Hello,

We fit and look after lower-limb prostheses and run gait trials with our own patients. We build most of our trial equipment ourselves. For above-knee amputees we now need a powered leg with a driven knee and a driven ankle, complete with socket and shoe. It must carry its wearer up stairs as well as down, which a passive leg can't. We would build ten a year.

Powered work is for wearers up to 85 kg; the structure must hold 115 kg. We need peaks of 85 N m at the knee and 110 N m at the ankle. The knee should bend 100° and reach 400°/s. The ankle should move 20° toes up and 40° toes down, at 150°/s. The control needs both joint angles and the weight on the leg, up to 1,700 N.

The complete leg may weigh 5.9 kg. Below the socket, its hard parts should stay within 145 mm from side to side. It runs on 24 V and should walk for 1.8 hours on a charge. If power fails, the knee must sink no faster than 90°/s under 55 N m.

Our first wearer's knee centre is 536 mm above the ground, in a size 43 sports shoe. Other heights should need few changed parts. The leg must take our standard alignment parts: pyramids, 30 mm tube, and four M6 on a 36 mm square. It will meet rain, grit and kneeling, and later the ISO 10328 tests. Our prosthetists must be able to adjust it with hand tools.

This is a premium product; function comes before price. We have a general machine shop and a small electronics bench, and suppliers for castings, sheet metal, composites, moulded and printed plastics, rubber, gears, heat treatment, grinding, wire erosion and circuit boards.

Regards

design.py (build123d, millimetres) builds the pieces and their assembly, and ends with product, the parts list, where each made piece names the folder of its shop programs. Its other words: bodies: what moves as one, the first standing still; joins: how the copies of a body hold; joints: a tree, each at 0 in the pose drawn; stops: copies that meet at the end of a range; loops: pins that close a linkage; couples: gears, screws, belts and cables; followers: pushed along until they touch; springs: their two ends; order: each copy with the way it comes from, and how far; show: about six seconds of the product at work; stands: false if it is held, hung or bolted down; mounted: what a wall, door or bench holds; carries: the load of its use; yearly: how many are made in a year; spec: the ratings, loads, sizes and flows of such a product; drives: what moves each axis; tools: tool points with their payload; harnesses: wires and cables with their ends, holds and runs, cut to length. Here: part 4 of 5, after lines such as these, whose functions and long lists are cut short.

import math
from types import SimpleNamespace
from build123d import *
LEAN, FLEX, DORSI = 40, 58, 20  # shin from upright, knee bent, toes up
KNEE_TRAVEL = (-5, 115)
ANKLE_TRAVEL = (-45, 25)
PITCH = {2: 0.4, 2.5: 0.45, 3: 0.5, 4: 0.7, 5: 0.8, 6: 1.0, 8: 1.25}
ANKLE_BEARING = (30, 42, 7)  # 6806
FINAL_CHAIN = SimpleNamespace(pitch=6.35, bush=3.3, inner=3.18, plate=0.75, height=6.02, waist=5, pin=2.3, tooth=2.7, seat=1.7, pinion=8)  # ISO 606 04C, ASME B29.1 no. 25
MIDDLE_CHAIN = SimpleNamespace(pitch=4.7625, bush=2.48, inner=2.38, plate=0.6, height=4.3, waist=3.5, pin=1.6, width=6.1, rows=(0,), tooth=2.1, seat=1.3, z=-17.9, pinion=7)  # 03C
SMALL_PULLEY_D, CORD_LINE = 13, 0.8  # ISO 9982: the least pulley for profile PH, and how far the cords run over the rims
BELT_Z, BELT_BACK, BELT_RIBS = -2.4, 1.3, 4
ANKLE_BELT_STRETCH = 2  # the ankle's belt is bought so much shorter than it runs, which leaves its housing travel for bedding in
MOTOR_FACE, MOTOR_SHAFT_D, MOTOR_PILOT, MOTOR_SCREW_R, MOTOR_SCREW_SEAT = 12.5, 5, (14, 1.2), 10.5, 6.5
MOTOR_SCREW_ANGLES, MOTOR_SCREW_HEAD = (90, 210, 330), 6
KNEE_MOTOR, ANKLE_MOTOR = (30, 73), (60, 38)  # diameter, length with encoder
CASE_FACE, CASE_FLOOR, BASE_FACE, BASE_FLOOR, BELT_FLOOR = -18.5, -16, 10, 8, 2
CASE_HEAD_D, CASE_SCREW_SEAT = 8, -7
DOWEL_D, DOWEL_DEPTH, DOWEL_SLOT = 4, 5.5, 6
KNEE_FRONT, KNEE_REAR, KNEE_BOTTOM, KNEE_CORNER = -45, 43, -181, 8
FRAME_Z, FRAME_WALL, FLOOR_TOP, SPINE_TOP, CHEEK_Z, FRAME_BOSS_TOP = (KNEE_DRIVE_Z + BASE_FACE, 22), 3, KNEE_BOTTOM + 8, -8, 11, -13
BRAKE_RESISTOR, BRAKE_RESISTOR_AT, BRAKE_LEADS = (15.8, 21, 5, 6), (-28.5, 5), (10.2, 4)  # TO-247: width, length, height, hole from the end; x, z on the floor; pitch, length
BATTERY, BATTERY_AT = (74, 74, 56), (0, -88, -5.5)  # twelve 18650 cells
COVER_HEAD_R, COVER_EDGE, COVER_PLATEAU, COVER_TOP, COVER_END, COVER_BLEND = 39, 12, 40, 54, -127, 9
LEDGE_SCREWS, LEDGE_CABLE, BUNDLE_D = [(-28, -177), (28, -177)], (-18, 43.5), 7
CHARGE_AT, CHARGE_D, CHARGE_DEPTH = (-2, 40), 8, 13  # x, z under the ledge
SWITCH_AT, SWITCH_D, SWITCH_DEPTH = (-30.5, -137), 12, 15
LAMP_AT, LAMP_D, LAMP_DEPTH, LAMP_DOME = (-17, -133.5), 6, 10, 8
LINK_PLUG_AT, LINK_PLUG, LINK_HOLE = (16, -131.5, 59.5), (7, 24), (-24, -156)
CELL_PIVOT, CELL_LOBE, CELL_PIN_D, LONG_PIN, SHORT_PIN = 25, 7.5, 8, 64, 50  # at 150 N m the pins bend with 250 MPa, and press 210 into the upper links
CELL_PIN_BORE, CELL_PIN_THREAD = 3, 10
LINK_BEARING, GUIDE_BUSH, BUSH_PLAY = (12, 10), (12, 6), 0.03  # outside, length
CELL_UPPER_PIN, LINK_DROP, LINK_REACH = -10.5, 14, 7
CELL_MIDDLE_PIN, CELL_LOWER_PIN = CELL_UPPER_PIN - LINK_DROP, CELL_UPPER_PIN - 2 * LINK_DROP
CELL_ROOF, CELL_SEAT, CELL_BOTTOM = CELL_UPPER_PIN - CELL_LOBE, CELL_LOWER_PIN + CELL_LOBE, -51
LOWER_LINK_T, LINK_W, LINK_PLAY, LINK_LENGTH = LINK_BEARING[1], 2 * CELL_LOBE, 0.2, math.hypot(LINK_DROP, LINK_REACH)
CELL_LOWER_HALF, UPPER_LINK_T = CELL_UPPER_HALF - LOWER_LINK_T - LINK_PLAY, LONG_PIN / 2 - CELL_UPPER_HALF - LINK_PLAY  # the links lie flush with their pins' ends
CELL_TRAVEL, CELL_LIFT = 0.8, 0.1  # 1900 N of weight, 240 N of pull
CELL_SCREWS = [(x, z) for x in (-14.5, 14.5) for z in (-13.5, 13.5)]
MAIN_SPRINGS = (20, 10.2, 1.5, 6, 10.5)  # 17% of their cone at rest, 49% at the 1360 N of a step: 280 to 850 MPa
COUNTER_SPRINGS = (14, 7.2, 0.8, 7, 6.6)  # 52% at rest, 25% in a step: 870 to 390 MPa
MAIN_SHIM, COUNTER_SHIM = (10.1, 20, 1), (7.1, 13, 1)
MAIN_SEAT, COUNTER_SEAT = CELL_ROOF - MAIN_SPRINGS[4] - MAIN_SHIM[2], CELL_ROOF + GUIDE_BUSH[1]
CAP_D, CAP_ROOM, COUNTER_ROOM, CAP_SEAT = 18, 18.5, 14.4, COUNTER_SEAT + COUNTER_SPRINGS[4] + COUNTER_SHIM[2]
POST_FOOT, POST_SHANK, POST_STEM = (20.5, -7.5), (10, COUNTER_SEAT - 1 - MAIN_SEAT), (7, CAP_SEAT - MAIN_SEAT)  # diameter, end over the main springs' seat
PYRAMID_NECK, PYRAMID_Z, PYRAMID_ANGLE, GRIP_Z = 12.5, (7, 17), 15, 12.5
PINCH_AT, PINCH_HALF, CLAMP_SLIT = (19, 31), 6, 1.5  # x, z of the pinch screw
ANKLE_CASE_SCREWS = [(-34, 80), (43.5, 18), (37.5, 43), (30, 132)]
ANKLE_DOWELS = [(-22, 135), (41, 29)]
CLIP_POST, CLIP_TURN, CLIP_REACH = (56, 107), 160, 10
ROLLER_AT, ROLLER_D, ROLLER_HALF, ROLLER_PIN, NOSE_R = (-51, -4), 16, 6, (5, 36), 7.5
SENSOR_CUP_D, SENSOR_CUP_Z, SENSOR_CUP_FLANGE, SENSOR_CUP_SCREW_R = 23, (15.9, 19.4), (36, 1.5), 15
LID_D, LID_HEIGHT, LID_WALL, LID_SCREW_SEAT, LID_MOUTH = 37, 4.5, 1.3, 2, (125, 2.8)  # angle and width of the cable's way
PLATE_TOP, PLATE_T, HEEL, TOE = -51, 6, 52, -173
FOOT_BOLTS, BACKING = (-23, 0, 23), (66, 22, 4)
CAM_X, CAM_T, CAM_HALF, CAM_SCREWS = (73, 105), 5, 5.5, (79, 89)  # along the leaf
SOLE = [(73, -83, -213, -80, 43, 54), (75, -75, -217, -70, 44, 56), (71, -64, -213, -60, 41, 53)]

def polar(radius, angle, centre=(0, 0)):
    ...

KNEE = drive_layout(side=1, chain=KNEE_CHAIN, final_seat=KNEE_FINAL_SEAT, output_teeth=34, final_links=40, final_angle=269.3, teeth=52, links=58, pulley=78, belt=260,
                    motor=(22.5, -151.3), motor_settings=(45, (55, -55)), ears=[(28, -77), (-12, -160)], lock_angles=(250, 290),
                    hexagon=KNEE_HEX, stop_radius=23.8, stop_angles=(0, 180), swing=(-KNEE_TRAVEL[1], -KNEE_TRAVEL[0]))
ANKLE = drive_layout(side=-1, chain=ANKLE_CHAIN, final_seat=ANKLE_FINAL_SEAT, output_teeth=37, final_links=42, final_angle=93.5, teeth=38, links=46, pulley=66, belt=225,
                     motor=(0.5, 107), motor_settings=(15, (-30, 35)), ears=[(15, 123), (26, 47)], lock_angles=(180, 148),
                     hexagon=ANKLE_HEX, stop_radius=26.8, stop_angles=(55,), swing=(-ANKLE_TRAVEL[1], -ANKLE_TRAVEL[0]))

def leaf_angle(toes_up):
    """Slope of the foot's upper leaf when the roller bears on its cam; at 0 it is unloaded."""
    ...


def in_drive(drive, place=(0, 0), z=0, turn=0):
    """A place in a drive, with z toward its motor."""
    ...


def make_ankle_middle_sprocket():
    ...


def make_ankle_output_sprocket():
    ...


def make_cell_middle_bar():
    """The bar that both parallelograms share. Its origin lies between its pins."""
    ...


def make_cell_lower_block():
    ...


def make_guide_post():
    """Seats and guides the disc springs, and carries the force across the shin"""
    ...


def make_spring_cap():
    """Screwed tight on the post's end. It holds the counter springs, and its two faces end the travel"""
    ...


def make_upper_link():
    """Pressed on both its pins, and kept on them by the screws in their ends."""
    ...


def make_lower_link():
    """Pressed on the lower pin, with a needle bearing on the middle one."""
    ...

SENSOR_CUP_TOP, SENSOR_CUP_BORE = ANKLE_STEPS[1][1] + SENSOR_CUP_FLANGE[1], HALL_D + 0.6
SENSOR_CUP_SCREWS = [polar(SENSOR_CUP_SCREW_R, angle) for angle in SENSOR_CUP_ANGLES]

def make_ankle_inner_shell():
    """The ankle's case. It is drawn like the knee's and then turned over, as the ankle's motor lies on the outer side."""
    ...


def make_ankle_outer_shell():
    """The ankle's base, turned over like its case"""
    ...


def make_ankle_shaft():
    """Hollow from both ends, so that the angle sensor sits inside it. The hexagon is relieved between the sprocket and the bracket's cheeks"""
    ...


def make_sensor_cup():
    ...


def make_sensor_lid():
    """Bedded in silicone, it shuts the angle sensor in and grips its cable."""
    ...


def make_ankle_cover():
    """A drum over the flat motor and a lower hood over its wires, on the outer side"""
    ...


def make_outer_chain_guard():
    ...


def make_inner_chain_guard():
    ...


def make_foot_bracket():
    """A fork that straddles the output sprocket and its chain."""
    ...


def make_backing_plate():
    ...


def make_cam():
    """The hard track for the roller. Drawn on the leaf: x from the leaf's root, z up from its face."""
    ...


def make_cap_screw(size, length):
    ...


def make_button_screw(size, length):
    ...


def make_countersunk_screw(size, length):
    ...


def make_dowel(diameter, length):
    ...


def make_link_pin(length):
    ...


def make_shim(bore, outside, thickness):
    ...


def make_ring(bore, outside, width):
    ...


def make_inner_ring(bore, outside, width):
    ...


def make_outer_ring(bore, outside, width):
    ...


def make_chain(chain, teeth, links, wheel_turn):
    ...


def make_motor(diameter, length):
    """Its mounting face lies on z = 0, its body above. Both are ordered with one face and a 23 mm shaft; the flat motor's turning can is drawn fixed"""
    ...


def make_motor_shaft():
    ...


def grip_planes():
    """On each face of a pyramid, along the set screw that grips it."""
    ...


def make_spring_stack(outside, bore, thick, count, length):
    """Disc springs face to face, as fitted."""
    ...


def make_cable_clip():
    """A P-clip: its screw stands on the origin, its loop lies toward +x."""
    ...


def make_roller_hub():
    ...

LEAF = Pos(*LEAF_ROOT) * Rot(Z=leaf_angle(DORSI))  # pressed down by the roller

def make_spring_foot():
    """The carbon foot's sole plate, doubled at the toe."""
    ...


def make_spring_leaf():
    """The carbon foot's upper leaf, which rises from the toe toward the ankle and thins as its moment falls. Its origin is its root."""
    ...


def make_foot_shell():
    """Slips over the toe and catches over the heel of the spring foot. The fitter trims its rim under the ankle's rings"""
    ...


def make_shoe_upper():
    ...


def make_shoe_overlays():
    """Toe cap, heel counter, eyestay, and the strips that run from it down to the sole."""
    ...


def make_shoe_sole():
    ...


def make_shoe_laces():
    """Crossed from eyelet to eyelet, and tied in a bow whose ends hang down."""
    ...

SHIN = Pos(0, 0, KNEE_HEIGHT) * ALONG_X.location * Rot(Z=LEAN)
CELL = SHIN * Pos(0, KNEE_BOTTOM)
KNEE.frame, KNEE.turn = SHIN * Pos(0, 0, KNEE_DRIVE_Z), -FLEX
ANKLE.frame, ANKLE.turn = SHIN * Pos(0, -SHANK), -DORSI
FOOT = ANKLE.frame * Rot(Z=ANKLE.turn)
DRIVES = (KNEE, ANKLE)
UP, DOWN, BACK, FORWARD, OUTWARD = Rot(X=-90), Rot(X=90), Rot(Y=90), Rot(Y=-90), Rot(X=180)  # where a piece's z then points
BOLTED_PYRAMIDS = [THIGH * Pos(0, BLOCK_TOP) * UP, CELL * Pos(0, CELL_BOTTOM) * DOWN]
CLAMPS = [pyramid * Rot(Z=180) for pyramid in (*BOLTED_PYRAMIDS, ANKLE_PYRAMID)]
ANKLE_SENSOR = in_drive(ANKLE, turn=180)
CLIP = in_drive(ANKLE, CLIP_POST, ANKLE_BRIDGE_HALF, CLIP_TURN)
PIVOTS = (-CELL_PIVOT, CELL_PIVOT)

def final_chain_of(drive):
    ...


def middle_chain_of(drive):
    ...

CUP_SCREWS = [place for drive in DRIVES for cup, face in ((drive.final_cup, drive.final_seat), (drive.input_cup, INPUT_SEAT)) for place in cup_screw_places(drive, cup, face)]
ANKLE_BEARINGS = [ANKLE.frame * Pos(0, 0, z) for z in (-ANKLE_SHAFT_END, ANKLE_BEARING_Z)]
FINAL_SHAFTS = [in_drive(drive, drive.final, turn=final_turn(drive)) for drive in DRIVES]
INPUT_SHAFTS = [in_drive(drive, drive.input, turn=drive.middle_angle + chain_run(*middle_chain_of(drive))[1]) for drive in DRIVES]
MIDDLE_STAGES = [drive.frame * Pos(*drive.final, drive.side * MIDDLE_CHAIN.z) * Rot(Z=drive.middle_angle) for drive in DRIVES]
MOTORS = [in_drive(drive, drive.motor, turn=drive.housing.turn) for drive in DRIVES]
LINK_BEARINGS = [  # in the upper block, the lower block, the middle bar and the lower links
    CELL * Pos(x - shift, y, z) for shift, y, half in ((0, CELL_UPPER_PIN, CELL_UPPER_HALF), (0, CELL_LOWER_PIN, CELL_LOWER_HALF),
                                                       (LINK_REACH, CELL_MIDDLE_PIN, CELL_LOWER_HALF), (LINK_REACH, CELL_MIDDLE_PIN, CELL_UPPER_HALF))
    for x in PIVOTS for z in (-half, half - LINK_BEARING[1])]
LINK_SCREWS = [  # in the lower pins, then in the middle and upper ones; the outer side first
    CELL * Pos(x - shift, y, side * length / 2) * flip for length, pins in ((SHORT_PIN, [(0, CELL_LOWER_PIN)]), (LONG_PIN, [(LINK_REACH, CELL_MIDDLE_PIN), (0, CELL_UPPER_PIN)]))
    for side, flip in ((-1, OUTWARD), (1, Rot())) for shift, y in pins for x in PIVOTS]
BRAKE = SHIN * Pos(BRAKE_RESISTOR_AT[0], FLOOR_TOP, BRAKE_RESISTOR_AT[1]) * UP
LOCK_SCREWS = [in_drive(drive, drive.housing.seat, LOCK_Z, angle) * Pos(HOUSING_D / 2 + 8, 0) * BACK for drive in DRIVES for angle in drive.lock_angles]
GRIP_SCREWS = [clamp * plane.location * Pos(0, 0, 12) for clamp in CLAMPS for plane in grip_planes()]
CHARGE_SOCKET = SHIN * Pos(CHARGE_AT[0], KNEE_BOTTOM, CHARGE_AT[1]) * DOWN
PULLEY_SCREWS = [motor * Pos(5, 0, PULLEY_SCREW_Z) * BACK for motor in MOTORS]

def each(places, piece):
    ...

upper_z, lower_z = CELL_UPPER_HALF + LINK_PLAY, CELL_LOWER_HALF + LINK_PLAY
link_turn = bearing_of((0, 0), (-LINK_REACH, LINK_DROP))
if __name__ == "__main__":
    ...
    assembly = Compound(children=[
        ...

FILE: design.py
        CELL * Pos(-LINK_REACH, CELL_MIDDLE_PIN) * make_cell_middle_bar(),  # Cell middle bar-1
        CELL * make_cell_lower_block(),  # Cell lower block-1
        *each([CELL * Pos(x, CELL_UPPER_PIN, z) * Rot(Z=-link_turn) for x in PIVOTS for z in (-upper_z - UPPER_LINK_T, upper_z)], make_upper_link()),  # Upper link
        *each([CELL * Pos(x, CELL_LOWER_PIN, z) * Rot(Z=link_turn) for x in PIVOTS for z in (-lower_z - LOWER_LINK_T, lower_z)], make_lower_link()),  # Lower link
        *each([CELL * Pos(x - shift, y, -LONG_PIN / 2) for x in PIVOTS for shift, y in ((0, CELL_UPPER_PIN), (LINK_REACH, CELL_MIDDLE_PIN))], make_link_pin(LONG_PIN)),  # Long link pin
        *each([CELL * Pos(x, CELL_LOWER_PIN, -SHORT_PIN / 2) for x in PIVOTS], make_link_pin(SHORT_PIN)),  # Short link pin
        *each(LINK_SCREWS, make_button_screw(5, 6)),  # Link screw
        *each(LINK_BEARINGS, make_ring(CELL_PIN_D + BUSH_PLAY, *LINK_BEARING)),  # Link bearing
        CELL * Pos(0, CELL_ROOF) * UP * make_ring(POST_SHANK[0] + BUSH_PLAY, *GUIDE_BUSH),  # Guide bush-1
        CELL * Pos(0, MAIN_SEAT) * UP * make_guide_post(),  # Guide post-1
        CELL * Pos(0, MAIN_SEAT) * UP * make_shim(*MAIN_SHIM),  # Main shim-1
        CELL * Pos(0, MAIN_SEAT + MAIN_SHIM[2]) * UP * make_spring_stack(*MAIN_SPRINGS),  # Disc spring stack-1
        CELL * Pos(0, COUNTER_SEAT) * UP * make_spring_stack(*COUNTER_SPRINGS),  # Counter spring stack-1
        CELL * Pos(0, CAP_SEAT - COUNTER_SHIM[2]) * UP * make_shim(*COUNTER_SHIM),  # Counter shim-1
        CELL * Pos(0, CAP_SEAT) * UP * make_spring_cap(),  # Spring cap-1
        CELL * Pos(0, -CELL_TRAVEL) * UP * make_countersunk_screw(4, 12),  # Preload screw-1
        *each([SHIN * Pos(x, FLOOR_TOP, z) * UP for x, z in CELL_SCREWS], make_button_screw(5, 16)),  # Cell screw
        ANKLE.frame * make_ankle_outer_shell(),  # Ankle outer shell-1
        ANKLE.frame * make_ankle_inner_shell(),  # Ankle inner shell-1
        *each([in_drive(ANKLE, place, CASE_SCREW_SEAT) * OUTWARD for place in ANKLE_CASE_SCREWS], make_cap_screw(4, 16)),  # Case screw
        *each([ANKLE.frame * Pos(*place, -5) for place in ANKLE_DOWELS], make_dowel(DOWEL_D, 10)),  # Ankle dowel
        FOOT * OUTWARD * make_ankle_shaft(),  # Ankle shaft-1
        FOOT * make_ankle_output_sprocket(),  # Ankle output sprocket-1
        FINAL_SHAFTS[1] * make_ankle_middle_sprocket(),  # Ankle middle sprocket-1
        ANKLE.frame * Rot(Z=ANKLE.final_angle) * make_chain(*final_chain_of(ANKLE)),  # Ankle final chain-1
        MIDDLE_STAGES[1] * make_chain(*middle_chain_of(ANKLE)),  # Ankle middle chain-1
        MOTORS[1] * Pos(0, 0, MOTOR_FACE) * make_motor(*ANKLE_MOTOR),  # Ankle motor-1
        MOTORS[1] * Pos(0, 0, MOTOR_FACE) * make_motor_shaft(),  # Ankle motor shaft-1
        *each(ANKLE_BEARINGS, make_outer_ring(*ANKLE_BEARING)),  # Ankle bearing outer ring
        *each(ANKLE_BEARINGS, make_inner_ring(*ANKLE_BEARING)),  # Ankle bearing inner ring
        ANKLE.frame * make_outer_chain_guard(),  # Outer chain guard-1
        ANKLE.frame * make_inner_chain_guard(),  # Inner chain guard-1
        ANKLE_SENSOR * make_sensor_cup(),  # Sensor cup-1
        ANKLE_SENSOR * Pos(0, 0, SENSOR_CUP_TOP) * make_sensor_lid(),  # Sensor lid-1
        *each([ANKLE_SENSOR * Pos(*place, SENSOR_CUP_TOP + LID_SCREW_SEAT) for place in SENSOR_CUP_SCREWS], make_cap_screw(2, 6)),  # Sensor cup screw
        ANKLE.frame * make_ankle_cover(),  # Ankle cover-1
        CLIP * make_cable_clip(),  # Cable clip-1
        CLIP * Pos(0, 0, 2.4) * make_button_screw(4, 8),  # Clip screw-1
        ANKLE.frame * Pos(*ROLLER_AT, -ROLLER_HALF) * make_roller_hub(),  # Roller hub-1
        ANKLE.frame * Pos(*ROLLER_AT, -CAM_HALF) * make_ring(9.06, ROLLER_D, 2 * CAM_HALF),  # Roller-1
        ANKLE.frame * Pos(*ROLLER_AT, -ROLLER_PIN[1] / 2) * make_dowel(*ROLLER_PIN),  # Roller pin-1
        FOOT * make_foot_bracket(),  # Foot bracket-1
        FOOT * make_spring_foot(),  # Spring foot-1
        FOOT * LEAF * make_spring_leaf(),  # Spring leaf-1

        FOOT * Pos(0, PLATE_TOP - PLATE_T) * DOWN * make_backing_plate(),  # Backing plate-1
        *each([FOOT * Pos(x, PLATE_TOP - PLATE_T - BACKING[2]) * DOWN for x in FOOT_BOLTS], make_countersunk_screw(6, 18)),  # Foot bolt
        FOOT * LEAF * Pos(0, PLATE_T / 2) * UP * make_cam(),  # Cam-1
        *each([FOOT * LEAF * Pos(x, PLATE_T / 2 + CAM_T) * UP for x in CAM_SCREWS], make_countersunk_screw(4, 10)),  # Cam screw
        FOOT * make_foot_shell(),  # Foot shell-1
        FOOT * make_shoe_upper(),  # Shoe upper-1
        FOOT * make_shoe_overlays(),  # Shoe overlays-1
        FOOT * make_shoe_sole(),  # Shoe sole-1
        FOOT * make_shoe_laces(),  # Shoe laces-1
    ])


# ---------------------------------------------------------------- product

def at(frame, x=0, y=0, z=0):
    return [round(v, 3) for v in (frame * Pos(x, y, z)).position]


def way(frame, x=0, y=0, z=1):
    return [round(v, 5) for v in ((frame * Pos(x, y, z)).position - frame.position).normalized()]


def copies(piece, first, last=None):
    """Copies 1 to first, or first to last."""
    return [f"{piece}-{k}" for k in (range(first, last + 1) if last else range(1, first + 1))]


def thread(size, start, end, male=False):
    return {"male": male, "d": size, "pitch": PITCH[size], "from": list(start), "to": list(end)}


def put(names, source=None, travel=40):
    step = {"put": [names] if isinstance(names, str) else names}
    return {**step, "from": source, "travel": travel} if source else step


def group(name, *steps):
    return {"group": name, "steps": list(steps)}


def rings(bearing, k):
    return [f"{bearing} outer ring-{k}", f"{bearing} inner ring-{k}"]


def hinge(name, on, moves, frame, **more):
    return {"name": name, "type": "hinge", "on": on, "moves": moves, "at": at(frame), "axis": INNER, **more}


INNER, OUTER = [1, 0, 0], [-1, 0, 0]
ABOVE, BELOW, BEFORE, BEHIND = way(SHIN, 0, 1, 0), way(SHIN, 0, -1, 0), way(SHIN, -1, 0, 0), way(SHIN, 1, 0, 0)
ALUMINIUM, STEEL = "aluminium 7075-T6", "alloy steel 42CrMo4"
DARK_ANODISED, WHITE, GREY, BLACK = "#2e2e30 anodised aluminium", "#f2f1ec plastic", "#b9b6b4 plastic", "black plastic"
MADE = {
    "Socket": ("PA12", BLACK), "Socket end": ("PA12", "#8c8456 plastic"), "Socket adapter": (ALUMINIUM, "aluminium"), "Pylon": (ALUMINIUM, "aluminium"),
    "Socket plate": (ALUMINIUM, "aluminium"), "Socket seal": ("rubber CR", "black rubber"), "Battery liner": ("PC V0", BLACK), "Guide post": (STEEL, "blackened steel"), "Spring cap": (STEEL, "blackened steel"),
    "Outer chain guard": ("PA12", BLACK), "Inner chain guard": ("PA12", BLACK), "Knee belt shield": ("PA12", WHITE), "Ankle belt shield": ("PA12", WHITE), "Vent membrane": ("PET", BLACK), "Cup seal": ("PET", BLACK),
    "Knee outer shell": (ALUMINIUM, "aluminium"), "Knee inner shell": (ALUMINIUM, "aluminium"), "Knee frame": (ALUMINIUM, "aluminium"), "Knee block": (ALUMINIUM, DARK_ANODISED),
    "Knee shaft": (STEEL, "blackened steel"), "Knee output sprocket": (STEEL, "blackened steel"), "Knee middle sprocket": (STEEL, "blackened steel"),
    "Final pinion": (STEEL, "blackened steel"), "Ankle final pinion": (STEEL, "blackened steel"), "Input pinion": (STEEL, "blackened steel"), "Small pulley": ("stainless steel 303", "steel"),
    "Knee large pulley": (ALUMINIUM, "aluminium"), "Ankle large pulley": (ALUMINIUM, "aluminium"), "Needle cup": (ALUMINIUM, "aluminium"), "Magnet plug": (ALUMINIUM, "aluminium"),
    "Motor housing": (ALUMINIUM, "aluminium"), "Eccentric cup": (ALUMINIUM, "aluminium"), "Input cup": (ALUMINIUM, "aluminium"), "Stop sleeve": ("TPU", "black rubber"),
    "Hall board": ("FR4", "green plastic"), "Main board": ("FR4", BLACK), "Gap pad": ("silicone", "grey rubber"), "Battery cradle": ("PA12", WHITE), "Battery pad": ("foam", "black foam"),
    "Knee cover": ("PA12", WHITE), "Bay cover": ("PA12", BLACK), "Bay ledge": ("PA12", GREY), "Shin guard": ("PA12", GREY),
    "Cell upper block": (ALUMINIUM, "aluminium"), "Cell middle bar": (ALUMINIUM, "aluminium"), "Cell lower block": (ALUMINIUM, "aluminium"),
    "Upper link": (ALUMINIUM, "aluminium"), "Lower link": (ALUMINIUM, "aluminium"), "Sensor lid": ("PA12", BLACK),
    "Ankle outer shell": (ALUMINIUM, DARK_ANODISED), "Ankle inner shell": (ALUMINIUM, DARK_ANODISED), "Ankle shaft": (ALUMINIUM, "aluminium"),
    "Ankle output sprocket": (STEEL, "blackened steel"), "Ankle middle sprocket": (STEEL, "blackened steel"), "Sensor cup": (ALUMINIUM, "aluminium"), "Ankle cover": ("PA12", BLACK),
    "Foot bracket": (ALUMINIUM, "aluminium"), "Backing plate": (ALUMINIUM, "aluminium"), "Cam": (STEEL, "blackened steel")}
STANDARD = {  # every screw is set in thread-locking compound
    "Socket screw": "ISO10642 M5x20", "Alignment screw": "ISO4026 M8x12", "Pinch screw": "ISO4762 M5x12", "Pyramid screw": "ISO10642 M6x12",
    "Knee dowel": "ISO2338 4x20", "Ankle dowel": "ISO2338 4x10", "Frame screw": "ISO4762 M4x25", "Case screw": "ISO4762 M4x16", "Pulley screw": "ISO4026 M3x3",
    "Shield screw": "ISO4762 M2.5x8", "Motor screw": "ISO4762 M3x10", "Housing lock screw": "ISO4026 M4x8", "Cup screw": "ISO7380 M3x8",
    "Knee pyramid bolt": "ISO4762 M8x30", "Cell pyramid bolt": "ISO4762 M8x20",  # class 12.9, tightened to 35 N m
    "Preload screw": "ISO10642 M4x12", "Magnet": "MAGNET 6x3", "Charge socket": "JACK 5.5x2.1", "Charge socket nut": "ISO4035 M8x1",
    "Hall board screw": "ISO4762 M2x5", "Cradle screw": "ISO10642 M3x10", "Ledge screw": "ISO4762 M3x8", "Cover screw": "ISO7380 M3x6", "Cell screw": "ISO7380 M5x16",
    "Sensor cup screw": "ISO4762 M2x6", "Clip screw": "ISO7380 M4x8", "Foot bolt": "ISO10642 M6x18", "Cam screw": "ISO10642 M4x10", "Link screw": "ISO7380 M5x6", "Resistor screw": "ISO7380 M3x10",
    **{f"{bearing} bearing {ring} ring": f"BEARING {size}" for bearing, size in (("Knee end", 6903), ("Input", 607), ("Pulley", 695)) for ring in ("outer", "inner")}}
KNEE_MOTOR_NAME = "brushless motor 30 mm, four poles, 24 V 200 W, 16700 rpm, 0.55 N m peak, with 5 V Hall sensors and encoder"
ANKLE_MOTOR_NAME = "flat brushless motor 60 mm, 14 poles, 24 V 100 W, 4300 rpm, 1.05 N m peak, with 5 V Hall sensors and encoder"
ANKLE_BEARING_NAME, ROLLER_NAME = "thin section bearing 30 x 42 x 7, radial, C3, 2.9 kN", "needle track roller NATR5, 5 x 16 x 12"
FINAL_BEARING_NAME = "full-complement ball bearing 608, 8 x 22 x 7, sealed, 2.1 kN static"
SWITCH_NAME, SHOE_NAME = "latching push switch 12 mm, 36 V 2 A, flush button", "sports shoe, size 43, right"
KNEE_MID_BEARING_NAME = "double-row angular contact ball bearing 3805-2RS, 25 x 37 x 10, 5.5 kN static"
FOOT_NAME = "carbon-fibre prosthetic spring foot, size 26, laid up to order, 100 GPa, 120 N/mm at the upper leaf"
MOTOR_THREADS = [thread(3, (*polar(MOTOR_SCREW_R, angle), 0), (*polar(MOTOR_SCREW_R, angle), 5)) for angle in MOTOR_SCREW_ANGLES]
CLAMP_THREADS = [*[thread(8, at(plane.location, z=5), at(plane.location, z=13)) for plane in grip_planes()], thread(5, (PINCH_AT[0], 0, PINCH_AT[1]), (PINCH_AT[0], -PINCH_HALF - 1, PINCH_AT[1]))]
UNITS = {  # name as sold, material, finish, grams, threads
    "Suction valve": ("one-way socket valve 8 mm", "ABS", BLACK, 2),
    "Bolted pyramid": ("prosthetic male pyramid, tapped M8, with two dowel holes", "titanium", "steel", 28, thread(8, (0, 0, 0), (0, 0, PYRAMID_Z[1]))),
    "Pyramid pin": ("hardened dowel pin 4 m6 x 8, steel, ISO 8734", "hardened steel", "steel", 0.8),
    "Frame pin": ("hardened dowel pin 4 m6 x 16, steel, ISO 8734", "hardened steel", "steel", 1.6),
    "Angle magnet": ("encoder magnet 6 x 3, magnetised diametrically", "neodymium", "chrome", 0.6),
    "Knee middle bearing outer ring": (KNEE_MID_BEARING_NAME, "bearing steel", "steel", 20), "Knee middle bearing inner ring": (KNEE_MID_BEARING_NAME, "bearing steel", "steel", 13),
    "Four-hole pyramid": ("prosthetic four-hole male pyramid", "titanium", "steel", 72),
    "Tube clamp": ("prosthetic tube clamp adapter 30 mm with pyramid receiver", "titanium", "chrome", 63, *CLAMP_THREADS),
    "Knee final chain": (f"roller chain 04C-3 (ASME 25-3), triplex, waisted plates, {KNEE.final_links} pitches, riveted endless", "steel", "steel", 107),
    "Ankle final chain": (f"roller chain 04C-4 (ASME 25-4), quadruplex, waisted plates, {ANKLE.final_links} pitches, riveted endless", "steel", "steel", 150),
    "Knee middle chain": (f"roller chain 03C, simplex, waisted plates, {KNEE.links} pitches", "steel", "steel", 21),
    "Ankle middle chain": (f"roller chain 03C, simplex, waisted plates, {ANKLE.links} pitches", "steel", "steel", 17),
    **{f"{name} belt": (f"V-ribbed belt {BELT_RIBS} PH {length}, ISO 9982, length picked within 0.5", "rubber", "black rubber", 4)
       for name, length in (("Knee", KNEE.belt), ("Ankle", ANKLE.belt - ANKLE_BELT_STRETCH))},
    "Knee motor": (KNEE_MOTOR_NAME, "steel", "steel", 303, *MOTOR_THREADS), "Knee motor shaft": (KNEE_MOTOR_NAME, "steel", "steel", 7),
    "Ankle motor": (ANKLE_MOTOR_NAME, "steel", "steel", 348, *MOTOR_THREADS), "Ankle motor shaft": (ANKLE_MOTOR_NAME, "steel", "steel", 7),
    "Final bearing outer ring": (FINAL_BEARING_NAME, "bearing steel", "steel", 9), "Final bearing inner ring": (FINAL_BEARING_NAME, "bearing steel", "steel", 4),
    "Needle bearing": ("drawn cup needle bearing HK1210, 12 x 16 x 10, 6.2 kN static", "bearing steel", "steel", 4.6),  # cup and needles drawn as one
    "Needle race": ("needle bearing inner ring IR 8 x 12 x 10", "bearing steel", "steel", 4.8), "Thrust washer": ("polymer thrust washer 8 x 15 x 0.5", "acetal (POM)", GREY, 0.1),
    "Stop pin": ("hardened dowel pin 8 m6 x 28, steel, ISO 8734", "hardened steel", "steel", 11),
    **{name: (f"hardened and ground hollow shaft 8 h6 x 3 x {length}, 60 HRC, both ends tapped M5", "hardened steel", "steel", grams,
              thread(5, (0, 0, 0), (0, 0, CELL_PIN_THREAD)), thread(5, (0, 0, length), (0, 0, length - CELL_PIN_THREAD)))
       for name, length, grams in (("Long link pin", LONG_PIN, 20), ("Short link pin", SHORT_PIN, 15))},
    "Main shim": ("hardened shim washer 10 x 20, from a set in steps of 0.1", "spring steel", "steel", 1.8), "Counter shim": ("shim washer DIN 988, 7 x 13, from a set in steps of 0.1", "spring steel", "steel", 0.7),
    "Brake resistor": ("thick-film power resistor TO-247, 3.9 ohm, 140 W, insulated back", "plastic", BLACK, 6),
    "Roller pin": ("hardened dowel pin 5 m6 x 36, steel, ISO 8734", "hardened steel", "steel", 6),
    "Battery": ("lithium-ion battery 6S2P 21.6 V 5.8 Ah 125 Wh, 30 A, with its own fuse, protection, balancer and thermistor", "plastic", "#2456b8 plastic", 600),
    "Power switch": (SWITCH_NAME, "stainless steel", "blackened steel", 7, {"male": True, "d": SWITCH_D, "pitch": 0.75, "from": [0, 0, 0], "to": [0, 0, -10]}),
    "Power button": (SWITCH_NAME, "PC", BLACK, 1),
    "Lamp": ("panel lamp 6 mm, blue LED 3 V 20 mA, domed", "PC", "#58b4f0 plastic", 1, {"male": True, "d": LAMP_D, "pitch": 0.5, "from": [0, 0, 0], "to": [0, 0, -8]}),
    "Lamp nut": ("panel nut M6 x 0.5", "brass", "steel", 0.5, {"male": False, "d": LAMP_D, "pitch": 0.5, "from": [0, 0, 0], "to": [0, 0, 2]}),
    "Switch nut": ("panel nut M12 x 0.75", "brass", "steel", 1, {"male": False, "d": SWITCH_D, "pitch": 0.75, "from": [0, 0, 0], "to": [0, 0, 2]}),
    "Link plug": ("circular plug M5, 4 pins", "brass", "chrome", 4),
    "Guide bush": ("wrapped composite bush 10 x 12 x 6", "steel", "steel", 1.5),
    "Link bearing": ("drawn cup needle bearing HK0810, 8 x 12 x 10", "bearing steel", "steel", 3),  # 3.95 kN static, for 1.7 at 150 N m; cup and needles drawn as one
    "Disc spring stack": ("six disc springs DIN 2093, 20 x 10.2 x 1.5, 2520 N, in series, free length 10.8", "spring steel", "blackened steel", 16),
    "Counter spring stack": ("seven disc springs DIN 2093 A, 14 x 7.2 x 0.8, 800 N, in series, free length 7.7", "spring steel", "blackened steel", 5),
    "Ankle bearing outer ring": (ANKLE_BEARING_NAME, "bearing steel", "steel", 15), "Ankle bearing inner ring": (ANKLE_BEARING_NAME, "bearing steel", "steel", 10),
    "Cable clip": ("nylon P-clip 7 mm, M4, black", "PA6", BLACK, 1),
    "Roller hub": (ROLLER_NAME, "bearing steel", "steel", 4), "Roller": (ROLLER_NAME, "bearing steel", "steel", 10),
    "Spring foot": (FOOT_NAME, "carbon fibre", "#17171c plastic", 140), "Spring leaf": (FOOT_NAME, "carbon fibre", "#17171c plastic", 35, *[thread(4, (x, PLATE_T / 2, 0), (x, -PLATE_T / 2, 0)) for x in CAM_SCREWS]),
    "Foot shell": ("prosthetic foot shell, size 26, right", "polyurethane foam", "#2a2a2a rubber", 200),
    "Shoe upper": (SHOE_NAME, "fabric", "#4a4948 fabric", 95), "Shoe overlays": (SHOE_NAME, "fabric", "#403f3e fabric", 15),
    "Shoe sole": (SHOE_NAME, "foam", "#242424 rubber", 180), "Shoe laces": (SHOE_NAME, "fabric", "#5c5b5a fabric", 5)}

CUP_NAMES = [cup for k in (1, 2) for cup in (f"Eccentric cup-{k}", f"@needle cup {k}", *copies("Input cup", 2 * k - 1, 2 * k))]
BASES = {"Knee": "Knee inner shell-1", "Ankle": "Ankle outer shell-1"}
PINIONS = {"Knee": "Final pinion-1", "Ankle": "Ankle final pinion-1"}
STOP_COPIES = {"Knee": (1, 2), "Ankle": (3, 3)}
SIDES = [("Knee", 1, "shin"), ("Ankle", 2, "lower shin")]  # each drive's name, copy number and the body that carries it


def screws_of_cups(first, last):
    return copies("Cup screw", len(CUP_SCREWS))[4 * first - 4:4 * last]


def carried_by_drive(name, k):
    """What stands still in a drive's shells."""
    return [f"{name} outer shell-1", f"{name} inner shell-1", f"{name} motor-1", f"{name} final chain-1", f"{name} middle chain-1", f"{name} belt-1", f"{name} belt shield-1", *copies(f"{name} dowel", 2),
            *[copy for piece, count in (("Shield screw", 2), ("Motor housing", 1), ("Motor screw", 3), ("Housing lock screw", 2), ("Eccentric cup", 1), ("Needle cup", 1), ("Input cup", 2), ("Cup seal", 4),
                                        ("Needle bearing", 1), ("Thrust washer", 1), ("Final bearing outer ring", 1), ("Input bearing outer ring", 2), ("Pulley bearing outer ring", 1))
              for copy in copies(piece, count * (k - 1) + 1, count * k)], *screws_of_cups(4 * k - 3, 4 * k), *copies("Stop pin", *STOP_COPIES[name]), *copies("Stop sleeve", *STOP_COPIES[name])]


def clamp_set(k):
    return [f"Tube clamp-{k}", f"Pinch screw-{k}", *copies("Alignment screw", 4 * k - 3, 4 * k)]


def fit_cups(numbers, side):
    return [step for k in numbers for step in (put(CUP_NAMES[k - 1], side), put(screws_of_cups(k, k), side))]


def sides_of(k):
    """Toward a drive's base, and toward its case."""
    return (INNER, OUTER)[::DRIVES[k - 1].side]


def fit_base_cups(k):
    base, case = sides_of(k)
    return [group(f"needle cup {k}", put(f"Needle cup-{k}"), put(f"Thrust washer-{k}", case), put(f"Needle bearing-{k}", case)), *fit_cups((4 * k - 2, 4 * k), base)]


def seal_cups(k):
    """Once a closed drive is set, as pressing tool and spanner need the cups' holes."""
    base, case = sides_of(k)
    return [put([f"Cup seal-{n}" for n in (4 * k - 3, 4 * k - 1)], case), put([f"Cup seal-{n}" for n in (4 * k - 2, 4 * k)], base)]


def fit_needle_bearings(first):
    return [put([f"Link bearing-{first + k}", f"Link bearing-{first + k + 2}"], side) for k, side in enumerate((OUTER, INNER))]


def fit_pyramid(k, bolt):
    seat_of = BOLTED_PYRAMIDS[k - 1]
    return [put(copies("Pyramid pin", 2 * k - 1, 2 * k), way(seat_of)), put(f"Bolted pyramid-{k}", way(seat_of)), put(bolt, way(seat_of, z=-1), 100)]


def fit_clamp(k):
    return [put(f"Alignment screw-{n + 1}", way(GRIP_SCREWS[n]), 20) for n in range(4 * k - 4, 4 * k)]


def close_final_chain(name, k):
    """The final chain is riveted round its wheel and pinion on the bench, and they go into the shell together."""
    base = sides_of(k)[0]
    return [group(f"final {k}", put(PINIONS[name]), put(f"Needle race-{k}", base)), put(f"@final {k}", base), {"put": [f"{name} final chain-1"], "in_place": "wound"}]


def fit_stages(name, k):
    """Motor, belt and middle stage go into the base, once the final stage stands in it. An anvil through the cup's eye backs the pinion for pressing."""
    # The middle chain lies above the parting and is riveted there.
    # The endless belt is laid in the housing's jaw before the motor, follows it through the shell, and is rolled over the large pulley's rim
    base, case = sides_of(k)
    return [
        group(f"housing {k}", put(f"Motor housing-{k}"), put(rings("Pulley bearing", k), base)),
        group(f"motor {k}", put([f"{name} motor-1", f"{name} motor shaft-1"]), put(f"Small pulley-{k}", case), put(f"Pulley screw-{k}", way(PULLEY_SCREWS[k - 1])),
              put(f"@housing {k}", case), put(copies("Motor screw", 3 * k - 2, 3 * k), case)),
        put(f"@motor {k}", base), *[put(f"Housing lock screw-{n}", way(LOCK_SCREWS[n - 1])) for n in (2 * k - 1, 2 * k)],
        put(copies("Stop pin", *STOP_COPIES[name]), case, 50), put(copies("Stop sleeve", *STOP_COPIES[name]), case),
        group(f"input {k}", put(f"Input pinion-{k}"), put(f"{name} large pulley-1", base), put(rings("Input bearing", 2 * k), base)), put(f"@input {k}", case), {"put": [f"{name} belt-1"], "in_place": "wound"},
        put(f"{name} belt shield-1", case), put(copies("Shield screw", 2 * k - 1, 2 * k), case),
        put(f"{name} middle sprocket-1", case), {"put": [f"{name} middle chain-1"], "in_place": "wound"},
        put(rings("Final bearing", k), case), put(rings("Input bearing", 2 * k - 1), case), put(copies(f"{name} dowel", 2), case)]


# Rails. VM: battery, 21.6 V (25.2 full), 15 A slow fuse (22 A for 0.2 s at push-off), through two P-channel transistors that the power button turns on; it cuts both drives.
# +12V: 0.1 A from VM, gate drivers. +5V: 0.6 A step-down from VM, the motors' Hall sensors and encoders, lamp and sounder. +3V3: 0.6 A from +5V, processors and Hall boards.
# +5V_ANKLE, +3V3_ANKLE and +5V_LINK are limited apart, so a short outside the housing doesn't stop the knee.
# Knee motor, 7.6 A, 40 A peak, tripped at 50: bridge of U6, J3 (30 A, 60 peak), harness Knee motor; its Hall sensors, encoder and thermistor J4, Knee motor sensors.
# Ankle motor, 5.4 A, 20 A peak, tripped at 25: bridge of U4, J2 (15 A, 30 peak); its sensors J5; the ankle angle J8; all in harness Ankle.
# Knee angle J6, Load J7, Button and lamp J9, Link (CAN) J10, Battery J1, Battery thermistor J11, Charge J12 (25.2 V, 1.5 A, fused at 2 A).
# No brakes. Without power or after a fault, Q15 to Q17 short the knee's windings: 45 N m s/rad, so it yields at 70 degrees a second under 56 N m.
# Braking that the battery won't take goes to the brake resistor, on at 25.3 V and off at 25.1: 6.5 A, 164 W; J13, harness Brake. Both drives stay under control.
SIGNAL_COLOURS = ("red", "black", "yellow", "green", "blue", "white", "grey", "violet")
SENSOR_BUS = ["+3V3", "GND", "SCK", "MOSI", "MISO"]
MOTOR_SIGNALS = ("H1", "H2", "H3", "A", "B")
KNEE_SIGNALS = ["+5V", "GND", "KNEE_H1", "KNEE_H2", "KNEE_H3", "KNEE_A_IN", "KNEE_B_IN", "KNEE_NTC"]
ANKLE_SIGNALS = ["+5V_ANKLE", "GND", *[f"ANKLE_{name}_IN" for name in MOTOR_SIGNALS], "ANKLE_NTC"]
ANKLE_BUS = ["+3V3_ANKLE", "GND", "ANKLE_SCK", "ANKLE_MOSI", "ANKLE_MISO", "ANKLE_CS"]
# Cores of the screened cable beside the ankle's phases: net, socket, unit, pin, colour
ANKLE_CORES = [(net, start, end, pin, colour + stripe) for nets, start, end, stripe in ((ANKLE_SIGNALS, "servo", "sensors", ""), (ANKLE_BUS, "bus", "angle", "-brown"))
               for pin, (net, colour) in enumerate(zip(nets, SIGNAL_COLOURS), 1)]
SCREEN_DRAIN = ["GND", f"bus.{len(ANKLE_BUS) + 1}", "upper.screen", "AWG28 PTFE green-black", 0.05]  # in a solder sleeve on the screen's upper end; the lower end is cut back and insulated


def socket(number):
    return {"board": "Main board-1", "ref": f"J{number}", "keyed": "a numbered sleeve, and the lead's length"}


def hall_socket(k):
    return {"board": f"Hall board-{k}", "ref": "J1"}


def lead(copy, frame, place, out, row, pitch, by="lead"):
    return {"on": copy, "by": by, "at": at(frame, *place), "out": way(frame, *out), "row": way(frame, *row), "pitch": pitch}


def motor_lead(name, drive, motor, angle, z, pitch):
    return lead(f"{name} motor-1", drive.frame, (*polar(motor[0] / 2, angle, drive.motor), drive.side * (MOTOR_FACE + z)), (*polar(1, angle), 0), (0, 0, 1), pitch)


def wires(start, end, nets, kind="AWG30 PTFE", amps=0.05, colours=SIGNAL_COLOURS):
    return [[net, f"{start}.{pin}", f"{end}.{pin}", f"{kind} {colour}", amps] for pin, (net, colour) in enumerate(zip(nets, colours), 1)]


def phase_wires(axis, start, end, kind, amps):
    return wires(start, end, [f"{axis}_{phase}" for phase in "UVW"], kind, amps, ("red", "black", "white"))


def core_tails(k, net, start, end, pin, colour):
    """A core of the screened cable goes on beyond both ends of the jacket."""
    there = dict(zip(ANKLE_BUS, [*SENSOR_BUS, "CS"]))[net] if end == "angle" else net
    return [[net, f"{start}.{pin}", f"upper.{k}", f"AWG30 PTFE {colour}", 0.05], [net if there == net else f"{net}>{there}", f"lower.{k}", f"{end}.{pin}", f"AWG30 PTFE {colour}", 0.05]]


def plain_harness(name, after, board, unit, length, points, conductors, cover=None):
    run = ["board", length, *[at(SHIN, *point) for point in points], "unit"]
    return {"name": name, "after": after, "ends": {"board": socket(board), "unit": unit}, "runs": [{"via": run, "cover": cover} if cover else run], "wires": conductors}


# Each motor turns with its housing, so its leads reach to both ends of the belt's adjustment
HARNESSES = [
    plain_harness("Knee angle", "Resistor screw-1", 6, hall_socket(1), 85, [(6, -43, 20), (4, -30, 33), (0, -8, 35)], wires("board", "unit", [*SENSOR_BUS, "CS_KNEE>CS"])),
    plain_harness("Load", "Resistor screw-1", 7, hall_socket(2), 35, [(-10, -155, 6), (-4, -156, 5)], wires("board", "unit", [*SENSOR_BUS, "CS_LOAD>CS"])),
    plain_harness("Knee motor", "Resistor screw-1", 3, motor_lead("Knee", KNEE, KNEE_MOTOR, 170, 58, 3.1), 60, [(-8, -133, 30), (-8, -143, 43)], phase_wires("KNEE", "board", "unit", "AWG16 silicone", 7.6)),
    plain_harness("Knee motor sensors", "Resistor screw-1", 4, motor_lead("Knee", KNEE, KNEE_MOTOR, 190, 68, 0.8), 75, [(-13, -149, 30), (-9, -155, 46)], wires("board", "unit", KNEE_SIGNALS), "twisted"),
    {"name": "Ankle", "after": "Ledge screw-1",
     "ends": {"bridge": socket(2), "servo": socket(5), "bus": socket(8), "angle": hall_socket(3),
              "motor": motor_lead("Ankle", ANKLE, ANKLE_MOTOR, -35, 18, 2.2), "sensors": motor_lead("Ankle", ANKLE, ANKLE_MOTOR, -22, 10, 0.8),
              "upper": {"by": "strip", "body": "shin", "at": at(SHIN, LEDGE_CABLE[0], FLOOR_TOP + 6, LEDGE_CABLE[1]), "along": BELOW},
              "lower": {"by": "strip", "body": "lower shin", "at": at(CLIP, CLIP_REACH, -14, BUNDLE_D / 2 + 1.2), "along": way(CLIP, 0, -1, 0)}},
     "holds": {"ledge": {"tie": "Bay ledge-1", "at": at(SHIN, LEDGE_CABLE[0], KNEE_BOTTOM - 7, LEDGE_CABLE[1]), "along": BELOW},
               "clip": {"by": "Cable clip-1", "at": at(CLIP, CLIP_REACH, 0, BUNDLE_D / 2 + 1.2), "along": way(CLIP, 0, -1, 0)},
               "shell": {"by": "tape", "on": "Ankle outer shell-1", "at": at(ANKLE.frame, 25, 38, CASE_FACE - 1.2), "along": way(ANKLE.frame, -0.4, -1, 0)},
               "lid": {"by": "Sensor lid-1", "after": "Sensor lid-1", "at": at(ANKLE_SENSOR, *polar(SENSOR_CUP_SCREW_R, LID_MOUTH[0]), SENSOR_CUP_TOP + LID_MOUTH[1] / 2), "along": way(ANKLE_SENSOR, *polar(-1, LID_MOUTH[0]), 0)}},
     "runs": [["bridge", 80, at(SHIN, -21, -142, 32), at(SHIN, -19, -164, 44), "ledge"], ["servo", 65, at(SHIN, -21, -146, 26), "upper"], ["bus", 60, at(SHIN, -19, -151, 26), "upper"], ["upper", 21, "ledge"],
              {"via": ["ledge", 215, at(SHIN, -8, -228, 41), at(SHIN, 24, -258, 20), at(SHIN, 46, -284, -12), at(SHIN, 55, -314, -28), "clip"], "cover": "braid"},
              ["clip", 62, at(CLIP, CLIP_REACH - 2, -18, 10), at(ANKLE.frame, 42, 77, -33), "motor"], ["clip", 14, "lower"], ["lower", 45, at(ANKLE.frame, 46, 84, -23), "sensors"],
              ["lower", 65, at(ANKLE.frame, 36, 80, -23), at(ANKLE.frame, 30, 56, -20), "shell"], {"via": ["shell", 38, "lid"], "cover": "sleeve"}, ["lid", 20, "angle"]],
     "cables": [{"kind": "14x0.05 screened PTFE cable", "d": 4.4, "from": "upper", "to": "lower", "cores": [[core[0], str(k), str(k), core[-1], 0.05] for k, core in enumerate(ANKLE_CORES, 1)]}],
     "wires": [*phase_wires("ANKLE", "bridge", "motor", "AWG20 silicone", 5.4), *[tail for k, core in enumerate(ANKLE_CORES, 1) for tail in core_tails(k, *core)], SCREEN_DRAIN]},
    plain_harness("Brake", "Resistor screw-1", 13, lead("Brake resistor-1", BRAKE, (0, BRAKE_RESISTOR[3] - BRAKE_RESISTOR[1] - BRAKE_LEADS[1], BRAKE_RESISTOR[2] / 2), (0, -1, 0), (1, 0, 0), BRAKE_LEADS[0], "solder"), 65,
                  [(-27, -150, 34), (-30, -157, 43)], wires("board", "unit", ["BRAKE", "VM"], "AWG20 silicone", 3, ("black", "red"))),
    plain_harness("Charge", "Ledge screw-1", 12, lead("Charge socket-1", CHARGE_SOCKET, (0, 0, -CHARGE_DEPTH), (0, 0, -1), (1, 0, 0), 4, "solder"), 55, [(-6, -146, 25)],
                  wires("board", "unit", ["CHARGE", "GND"], "AWG24 silicone", 1.5)),
    plain_harness("Battery", "Battery-1", 1, lead("Battery-1", SHIN, (-30, BATTERY_AT[1] - BATTERY[1] / 2, 30), (0, -1, 0), (1, 0, 0), 5), 30, [],
                  wires("board", "unit", ["GND", "BAT+"], "AWG16 silicone", 12, ("black", "red"))),
    plain_harness("Battery thermistor", "Resistor screw-1", 11, lead("Battery-1", SHIN, (-12, BATTERY_AT[1] + BATTERY[1] / 2, 30), (0, 1, 0), (1, 0, 0), 1, "JST SH 2"), 90,
                  [(-28, -44, 24), (-27, -22, 30), (-14, -24, 30)], wires("board", "unit", ["BAT_NTC", "GND"])),
    {"name": "Button", "after": "Battery-1",
     "ends": {"board": socket(9), "switch": lead("Power switch-1", SHIN, (*SWITCH_AT, COVER_TOP - SWITCH_DEPTH), (0, 0, -1), (1, 0, 0), 4, "solder"),
              "lamp": lead("Lamp-1", SHIN, (*LAMP_AT, COVER_TOP - LAMP_DEPTH), (0, 0, -1), (1, 0, 0), 2.5, "solder")},
     "runs": [["board", 90, at(SHIN, -36, -152, 28), at(SHIN, -36, -158, 14), "switch"], ["board", 96, at(SHIN, -31, -150, 16), at(SHIN, -18, -136, 20), "lamp"]],
     "wires": [*wires("board", "switch", ["SWITCH", "GND"], "AWG28 silicone"), ["LAMP", "board.3", "lamp.1", "AWG28 silicone blue", 0.02], ["GND", "board.4", "lamp.2", "AWG28 silicone black", 0.02]]},
    {"name": "Link", "after": "Link plug-1",
     "ends": {"board": {**socket(10), "after": "Battery-1"}, "plug": {"on": "Bay cover-1", "drawn": "Link plug-1", "by": "M5 4", "at": at(SHIN, *LINK_PLUG_AT), "out": BEFORE}},
     "runs": [["board", 139, at(SHIN, *LINK_HOLE, COVER_TOP - 8), at(SHIN, *LINK_HOLE, COVER_TOP + 6), at(SHIN, -10, -145, COVER_TOP + 24), "plug"]],
     "cables": [{"kind": "4x0.08 twisted pair cable", "d": 3.3, "from": "board", "to": "plug",
                 "cores": [[net, str(pin), str(pin), colour, 0.1] for pin, (net, colour) in enumerate((("+5V_LINK", "brown"), ("CAN_H", "white"), ("GND", "blue"), ("CAN_L", "black")), 1)]}]}]

STRIDE = [(90, -2, 0, 0.9), (3, -20, 0, 1.3), (16, 0, 0.5, 0.7), (23, 15, 0.6, 0.8), (43, -28, 0, 0.8), (83, 5, 0, 0.8), (FLEX, DORSI, 0, 0.7)]

product = {
    "name": "Powered knee and ankle prosthesis",
    "yearly": 10,
    "pieces": {
        **{name: {"folder": name.lower().replace(" ", "_"), "material": material, "finish": finish} for name, (material, finish) in MADE.items()},
        **{name: {"bought": size} for name, size in STANDARD.items()},
        **{name: {"bought": sold, "material": material, "finish": finish, "grams": grams, **({"threads": threads} if threads else {})} for name, (sold, material, finish, grams, *threads) in UNITS.items()}},
    "bodies": {
        "thigh": ["Socket-1"],
        "shin": [*carried_by_drive("Knee", 1), "Knee frame-1", "Frame pin-1", "Knee end bearing outer ring-1", "Needle bearing-3", "Thrust washer-3", "Knee middle bearing outer ring-1", *copies("Frame screw", 4), *copies("Case screw", 2),
                 *copies("Hall board", 2), *copies("Hall board screw", 4), "Gap pad-1", "Main board-1", "Battery cradle-1", *copies("Cradle screw", 4), "Battery liner-1", "Battery-1", "Battery pad-1",
                 "Knee cover-1", "Bay cover-1", "Bay ledge-1", *copies("Ledge screw", 2), "Shin guard-1", *copies("Cover screw", 8), "Cover screw-11",
                 "Power switch-1", "Power button-1", "Switch nut-1", "Lamp-1", "Lamp nut-1", "Link plug-1", "Charge socket-1", "Charge socket nut-1", "Brake resistor-1", "Resistor screw-1", "Vent membrane-1",
                 "Cell upper block-1", "Guide bush-1", *copies("Link bearing", 4), "Disc spring stack-1", "Counter spring stack-1", *copies("Cell screw", 4)],
        "lower shin": [*carried_by_drive("Ankle", 2), "Cell lower block-1", *copies("Link bearing", 5, 8), "Guide post-1", "Spring cap-1", "Preload screw-1", "Magnet-1", "Main shim-1", "Counter shim-1",
                       "Bolted pyramid-2", *copies("Pyramid pin", 3, 4), "Cell pyramid bolt-1", *clamp_set(2), *clamp_set(3), "Pylon-1", "Outer chain guard-1", "Inner chain guard-1",
                       "Four-hole pyramid-1", *copies("Pyramid screw", 4), *copies("Case screw", 3, 6), *copies("Ankle bearing outer ring", 2), "Sensor cup-1", "Sensor lid-1", *copies("Sensor cup screw", 3),
                       "Hall board-3", *copies("Hall board screw", 5, 6), "Ankle cover-1", *copies("Cover screw", 9, 10), "Cable clip-1", "Clip screw-1", "Roller hub-1", "Roller pin-1"],
        "foot": ["Ankle shaft-1", "Ankle output sprocket-1", *copies("Ankle bearing inner ring", 2), "Angle magnet-2", "Foot bracket-1", "Spring foot-1", "Backing plate-1", *copies("Foot bolt", 3),
                 "Foot shell-1", "Shoe upper-1", "Shoe overlays-1", "Shoe sole-1", "Shoe laces-1"],
        "toe leaf": ["Spring leaf-1", "Cam-1", *copies("Cam screw", 2)],
        "roller": ["Roller-1"],
        "cell bar": ["Cell middle bar-1", *copies("Link bearing", 9, 12)],
        **{f"{end} upper links": [*copies("Upper link", 2 * k - 1, 2 * k), *copies("Long link pin", 2 * k - 1, 2 * k), *copies("Link screw", 5, 12)[k - 1::2]] for k, end in ((1, "front"), (2, "rear"))},
        **{f"{end} lower links": [*copies("Lower link", 2 * k - 1, 2 * k), *copies("Link bearing", 11 + 2 * k, 12 + 2 * k), f"Short link pin-{k}", *copies("Link screw", 4)[k - 1::2]] for k, end in ((1, "front"), (2, "rear"))},
        **{f"{name.lower()} final pinion": [PINIONS[name], f"{name} middle sprocket-1", f"Final bearing inner ring-{k}", f"Needle race-{k}"] for name, k, _ in SIDES},
        **{f"{name.lower()} input pinion": [f"Input pinion-{k}", f"{name} large pulley-1", *copies("Input bearing inner ring", 2 * k - 1, 2 * k)] for name, k, _ in SIDES},
        **{f"{name.lower()} rotor": [f"{name} motor shaft-1", f"Small pulley-{k}", f"Pulley screw-{k}", f"Pulley bearing inner ring-{k}"] for name, k, _ in SIDES}},
    # Dowels (m6), the wrapped bush and the smaller journals (k5) are drawn at nominal size; their tolerance gives the light press
    "joins": [
        *[[copy, "Socket-1", "glue"] for copy in ("Socket end-1", "Socket plate-1", "Suction valve-1")], ["Socket seal-1", "Socket plate-1", "glue"],
        ["Suction valve-1", "Socket end-1", "glue"], ["Tube clamp-1", "Socket adapter-1", "clamp"], ["Tube clamp-2", "Pylon-1", "clamp"], ["Tube clamp-3", "Pylon-1", "clamp"],
        *[[f"Pyramid pin-{k}", block, "press"] for k, block in enumerate(["Knee block-1"] * 2 + ["Cell lower block-1"] * 2, 1)],
        ["Knee block-1", "Knee shaft-1", "press"], ["Foot bracket-1", "Ankle shaft-1", "press"], ["Frame pin-1", "Knee inner shell-1", "press"], ["Needle bearing-3", "Knee outer shell-1", "press"], ["Vent membrane-1", "Knee frame-1", "glue"],
        ["Magnet plug-1", "Knee shaft-1", "glue"], ["Angle magnet-1", "Magnet plug-1", "glue"], ["Angle magnet-2", "Ankle shaft-1", "glue"], ["Magnet-1", "Preload screw-1", "glue"], ["Battery pad-1", "Battery-1", "glue"],
        *[[ring, "Knee shaft-1", "press"] for ring in ("Needle race-3", "Knee end bearing inner ring-1", "Knee middle bearing inner ring-1")],
        *[[ring, "Ankle shaft-1", "press"] for ring in copies("Ankle bearing inner ring", 2)],
        *[[f"Input bearing inner ring-{k}", f"Input pinion-{(k + 1) // 2}", "press"] for k in range(1, 5)],
        *[join for name, k, _ in SIDES for join in (
            [f"{name} output sprocket-1", f"{name} shaft-1", "press"], [f"{name} middle sprocket-1", PINIONS[name], "press"], [f"{name} large pulley-1", f"Input pinion-{k}", "press"],
            [f"Final bearing inner ring-{k}", PINIONS[name], "press"], [f"Needle race-{k}", PINIONS[name], "press"], [f"Needle bearing-{k}", f"Needle cup-{k}", "press"],
            [f"Small pulley-{k}", f"{name} motor shaft-1", "glue"], [f"Pulley bearing outer ring-{k}", f"Motor housing-{k}", "glue"],
            [f"Cup seal-{4 * k - 3}", f"Eccentric cup-{k}", "glue"], [f"Cup seal-{4 * k - 2}", f"Needle cup-{k}", "glue"],
            [f"Cup seal-{4 * k - 1}", f"Input cup-{2 * k - 1}", "glue"], [f"Cup seal-{4 * k}", f"Input cup-{2 * k}", "glue"],
            *[[dowel, BASES[name], "press"] for dowel in copies(f"{name} dowel", 2)])],
        *[[f"Upper link-{k}", f"Long link pin-{pin}", "press"] for k in range(1, 5) for pin in ((1, 2) if k < 3 else (3, 4))],
        *[[f"Lower link-{k}", f"Short link pin-{(k + 1) // 2}", "press"] for k in range(1, 5)],
        *[[f"Link bearing-{k}", holder, "press"] for k, holder in enumerate(["Cell upper block-1"] * 4 + ["Cell lower block-1"] * 4 + ["Cell middle bar-1"] * 4 + copies("Lower link", 4), 1)],
        ["Guide post-1", "Cell lower block-1", "press"], ["Guide bush-1", "Cell upper block-1", "press"], ["Roller pin-1", "Ankle outer shell-1", "press"], ["Link plug-1", "Bay cover-1", "snap"],
        ["Foot shell-1", "Spring foot-1", "snap"]],

    "joints": [
        hinge("knee", "thigh", "shin", SHIN, range=[limit - FLEX for limit in KNEE_TRAVEL]),
        hinge("ankle", "lower shin", "foot", ANKLE.frame, axis=OUTER, range=[limit - DORSI for limit in ANKLE_TRAVEL]),
        {"name": "load cell", "type": "slide", "on": "shin", "moves": "lower shin", "at": at(CELL, 0, CELL_ROOF), "axis": ABOVE, "range": [-CELL_LIFT, CELL_TRAVEL]},
        # Leaf and sole plate bend all along their length
        hinge("toe leaf", "foot", "toe leaf", FOOT * LEAF, flexes="Spring leaf-1", range=[round(leaf_angle(toes_up) - leaf_angle(DORSI), 2) for toes_up in (ANKLE_TRAVEL[1] + 1, 0)]),
        hinge("roller", "lower shin", "roller", ANKLE.frame * Pos(*ROLLER_AT)),
        *[hinge(f"{end} upper links", "shin", f"{end} upper links", CELL * Pos(x, CELL_UPPER_PIN)) for end, x in zip(("front", "rear"), PIVOTS)],
        hinge("cell bar", "front upper links", "cell bar", CELL * Pos(PIVOTS[0] - LINK_REACH, CELL_MIDDLE_PIN)),
        *[hinge(f"{end} lower links", "lower shin", f"{end} lower links", CELL * Pos(x, CELL_LOWER_PIN)) for end, x in zip(("front", "rear"), PIVOTS)],
        *[hinge(f"{name.lower()} {shaft}", body, f"{name.lower()} {shaft}", places[k - 1])
          for name, k, body in SIDES for shaft, places in (("final pinion", FINAL_SHAFTS), ("input pinion", INPUT_SHAFTS), ("rotor", MOTORS))]],
    "loops": [{"between": [body, f"{end} upper links"], "at": at(CELL, x - LINK_REACH, CELL_MIDDLE_PIN), "axis": INNER}
              for body, end, x in (("cell bar", "rear", PIVOTS[1]), ("front lower links", "front", PIVOTS[0]), ("rear lower links", "rear", PIVOTS[1]))],
    "stops": [
        *[{"joint": "knee", "at": limit - FLEX, "between": ["Knee output sprocket-1", "Stop sleeve-1"]} for limit in KNEE_TRAVEL],
        *[{"joint": "ankle", "at": limit - DORSI, "between": ["Ankle output sprocket-1", "Stop sleeve-3"]} for limit in ANKLE_TRAVEL],
        {"joint": "load cell", "at": -CELL_LIFT, "between": ["Spring cap-1", "Cell upper block-1"]}, {"joint": "load cell", "at": CELL_TRAVEL, "between": ["Spring cap-1", "Knee frame-1"]}],
    "couples": [couple for name, k, _ in SIDES for joint in [name.lower()] for couple in (
        {"follows": f"{joint} final pinion", "drive": joint, "ratio": (1 if k == 1 else -1) * DRIVES[k - 1].output_teeth / FINAL_CHAIN.pinion, "between": [PINIONS[name], f"{name} output sprocket-1"], "belt": f"{name} final chain-1"},
        {"follows": f"{joint} input pinion", "drive": f"{joint} final pinion", "ratio": DRIVES[k - 1].teeth / MIDDLE_CHAIN.pinion, "between": [f"Input pinion-{k}", f"{name} middle sprocket-1"], "belt": f"{name} middle chain-1"},
        {"follows": f"{joint} rotor", "drive": f"{joint} input pinion", "ratio": (DRIVES[k - 1].pulley + 2 * CORD_LINE) / (SMALL_PULLEY_D + 2 * CORD_LINE), "between": [f"Small pulley-{k}", f"{name} large pulley-1"], "belt": f"{name} belt-1"})],
    "springs": [{"copy": "Disc spring stack-1", "from": ["shin", at(CELL, 0, CELL_ROOF)], "to": ["lower shin", at(CELL, 0, MAIN_SEAT + MAIN_SHIM[2])]},
                {"copy": "Counter spring stack-1", "from": ["shin", at(CELL, 0, COUNTER_SEAT)], "to": ["lower shin", at(CELL, 0, CAP_SEAT - COUNTER_SHIM[2])]}],
    # The foot's upper leaf works beside the ankle motor once the shin leans past upright: 120 N/mm at 50 mm, 5 N m a degree.
    # Leaf and sole plate share the 21 mm of the full travel, at 0.8% strain
    "followers": [{"joint": "toe leaf", "between": ["Cam-1", "Roller-1"], "toward": 1}],
    "drives": [  # motor torque x ratio x 0.9
        {"joint": "knee", "by": ["Knee motor-1", "Knee motor shaft-1"], "rated": 15, "peak": 85, "speed": 550, "brake": False},
        {"joint": "ankle", "by": ["Ankle motor-1", "Ankle motor shaft-1"], "rated": 30, "peak": 110, "speed": 215, "brake": False}],
    "tools": [{"on": "Shoe sole-1", "at": at(FOOT, 0, SOLE[0][1]), "payload_kg": 0}],
    "harnesses": HARNESSES,
    "order": [
        put("Knee inner shell-1"), *fit_base_cups(1),
        group("knee output", put("Knee shaft-1"), put("Knee output sprocket-1", OUTER), put(rings("Knee middle bearing", 1), INNER, 50),
              put("Needle race-3", OUTER), put("Magnet plug-1", INNER), put("Angle magnet-1", INNER), *close_final_chain("Knee", 1)),
        put("@knee output", OUTER, 70),
        # The block and the end bearing are pressed on while the shaft's other end can still stand on the anvil
        group("knee block", put("Knee block-1"), *fit_pyramid(1, "Knee pyramid bolt-1"), put("Tube clamp-1", way(CLAMPS[0])), *fit_clamp(1)), put("@knee block", INNER, 80), put(rings("Knee end bearing", 1), INNER),
        *fit_stages("Knee", 1), put("Frame pin-1", OUTER),
        group("knee case", put("Knee outer shell-1"), put("Thrust washer-3", INNER), put("Needle bearing-3", INNER)), put("@knee case", OUTER), put(copies("Case screw", 2), OUTER),
        *fit_cups((1, 3), OUTER),  # a closed drive is set at once: final chain, middle chain, then the belt, until the motor's encoder shows no slip at peak current with the joint held
        *seal_cups(1),
        group("frame",
              put("Cell lower block-1"), *fit_needle_bearings(5), *fit_pyramid(2, "Cell pyramid bolt-1"), put("Guide post-1", ABOVE),
              put("Main shim-1", ABOVE), put("Disc spring stack-1", ABOVE),  # each shim is picked for its measured stack
              put(copies("Short link pin", 2), INNER, 60),
              *[step for k, side in enumerate((OUTER, INNER) * 2, 1) for step in (group(f"link {k}", put(f"Lower link-{k}"), put(f"Link bearing-{12 + k}", side)), put(f"@link {k}", side))],
              group("cell bar", put("Cell middle bar-1"), *fit_needle_bearings(9)), put("@cell bar", ABOVE), put(["Long link pin-2", "Long link pin-4"], INNER, 70),
              group("cell roof", put("Cell upper block-1"), *fit_needle_bearings(1), put("Guide bush-1", BELOW), put(["Long link pin-1", "Long link pin-3"], INNER, 70)), put("@cell roof", ABOVE),
              *[put(copy, ABOVE) for copy in ("Counter spring stack-1", "Counter shim-1", "Spring cap-1", "Preload screw-1", "Magnet-1")],
              put(["Upper link-1", "Upper link-3"], OUTER), put(["Upper link-2", "Upper link-4"], INNER),
              put([*copies("Link screw", 2), *copies("Link screw", 5, 8)], OUTER), put([*copies("Link screw", 3, 4), *copies("Link screw", 9, 12)], INNER),
              put("Knee frame-1", ABOVE), put(copies("Cell screw", 4), ABOVE, 25), put("Vent membrane-1", BEHIND),
              put("Hall board-2", ABOVE, 15), put(copies("Hall board screw", 3, 4), ABOVE, 15)),
        put("@frame", INNER, 90), put(copies("Frame screw", 4), OUTER), put("Hall board-1", INNER), put(copies("Hall board screw", 2), INNER),
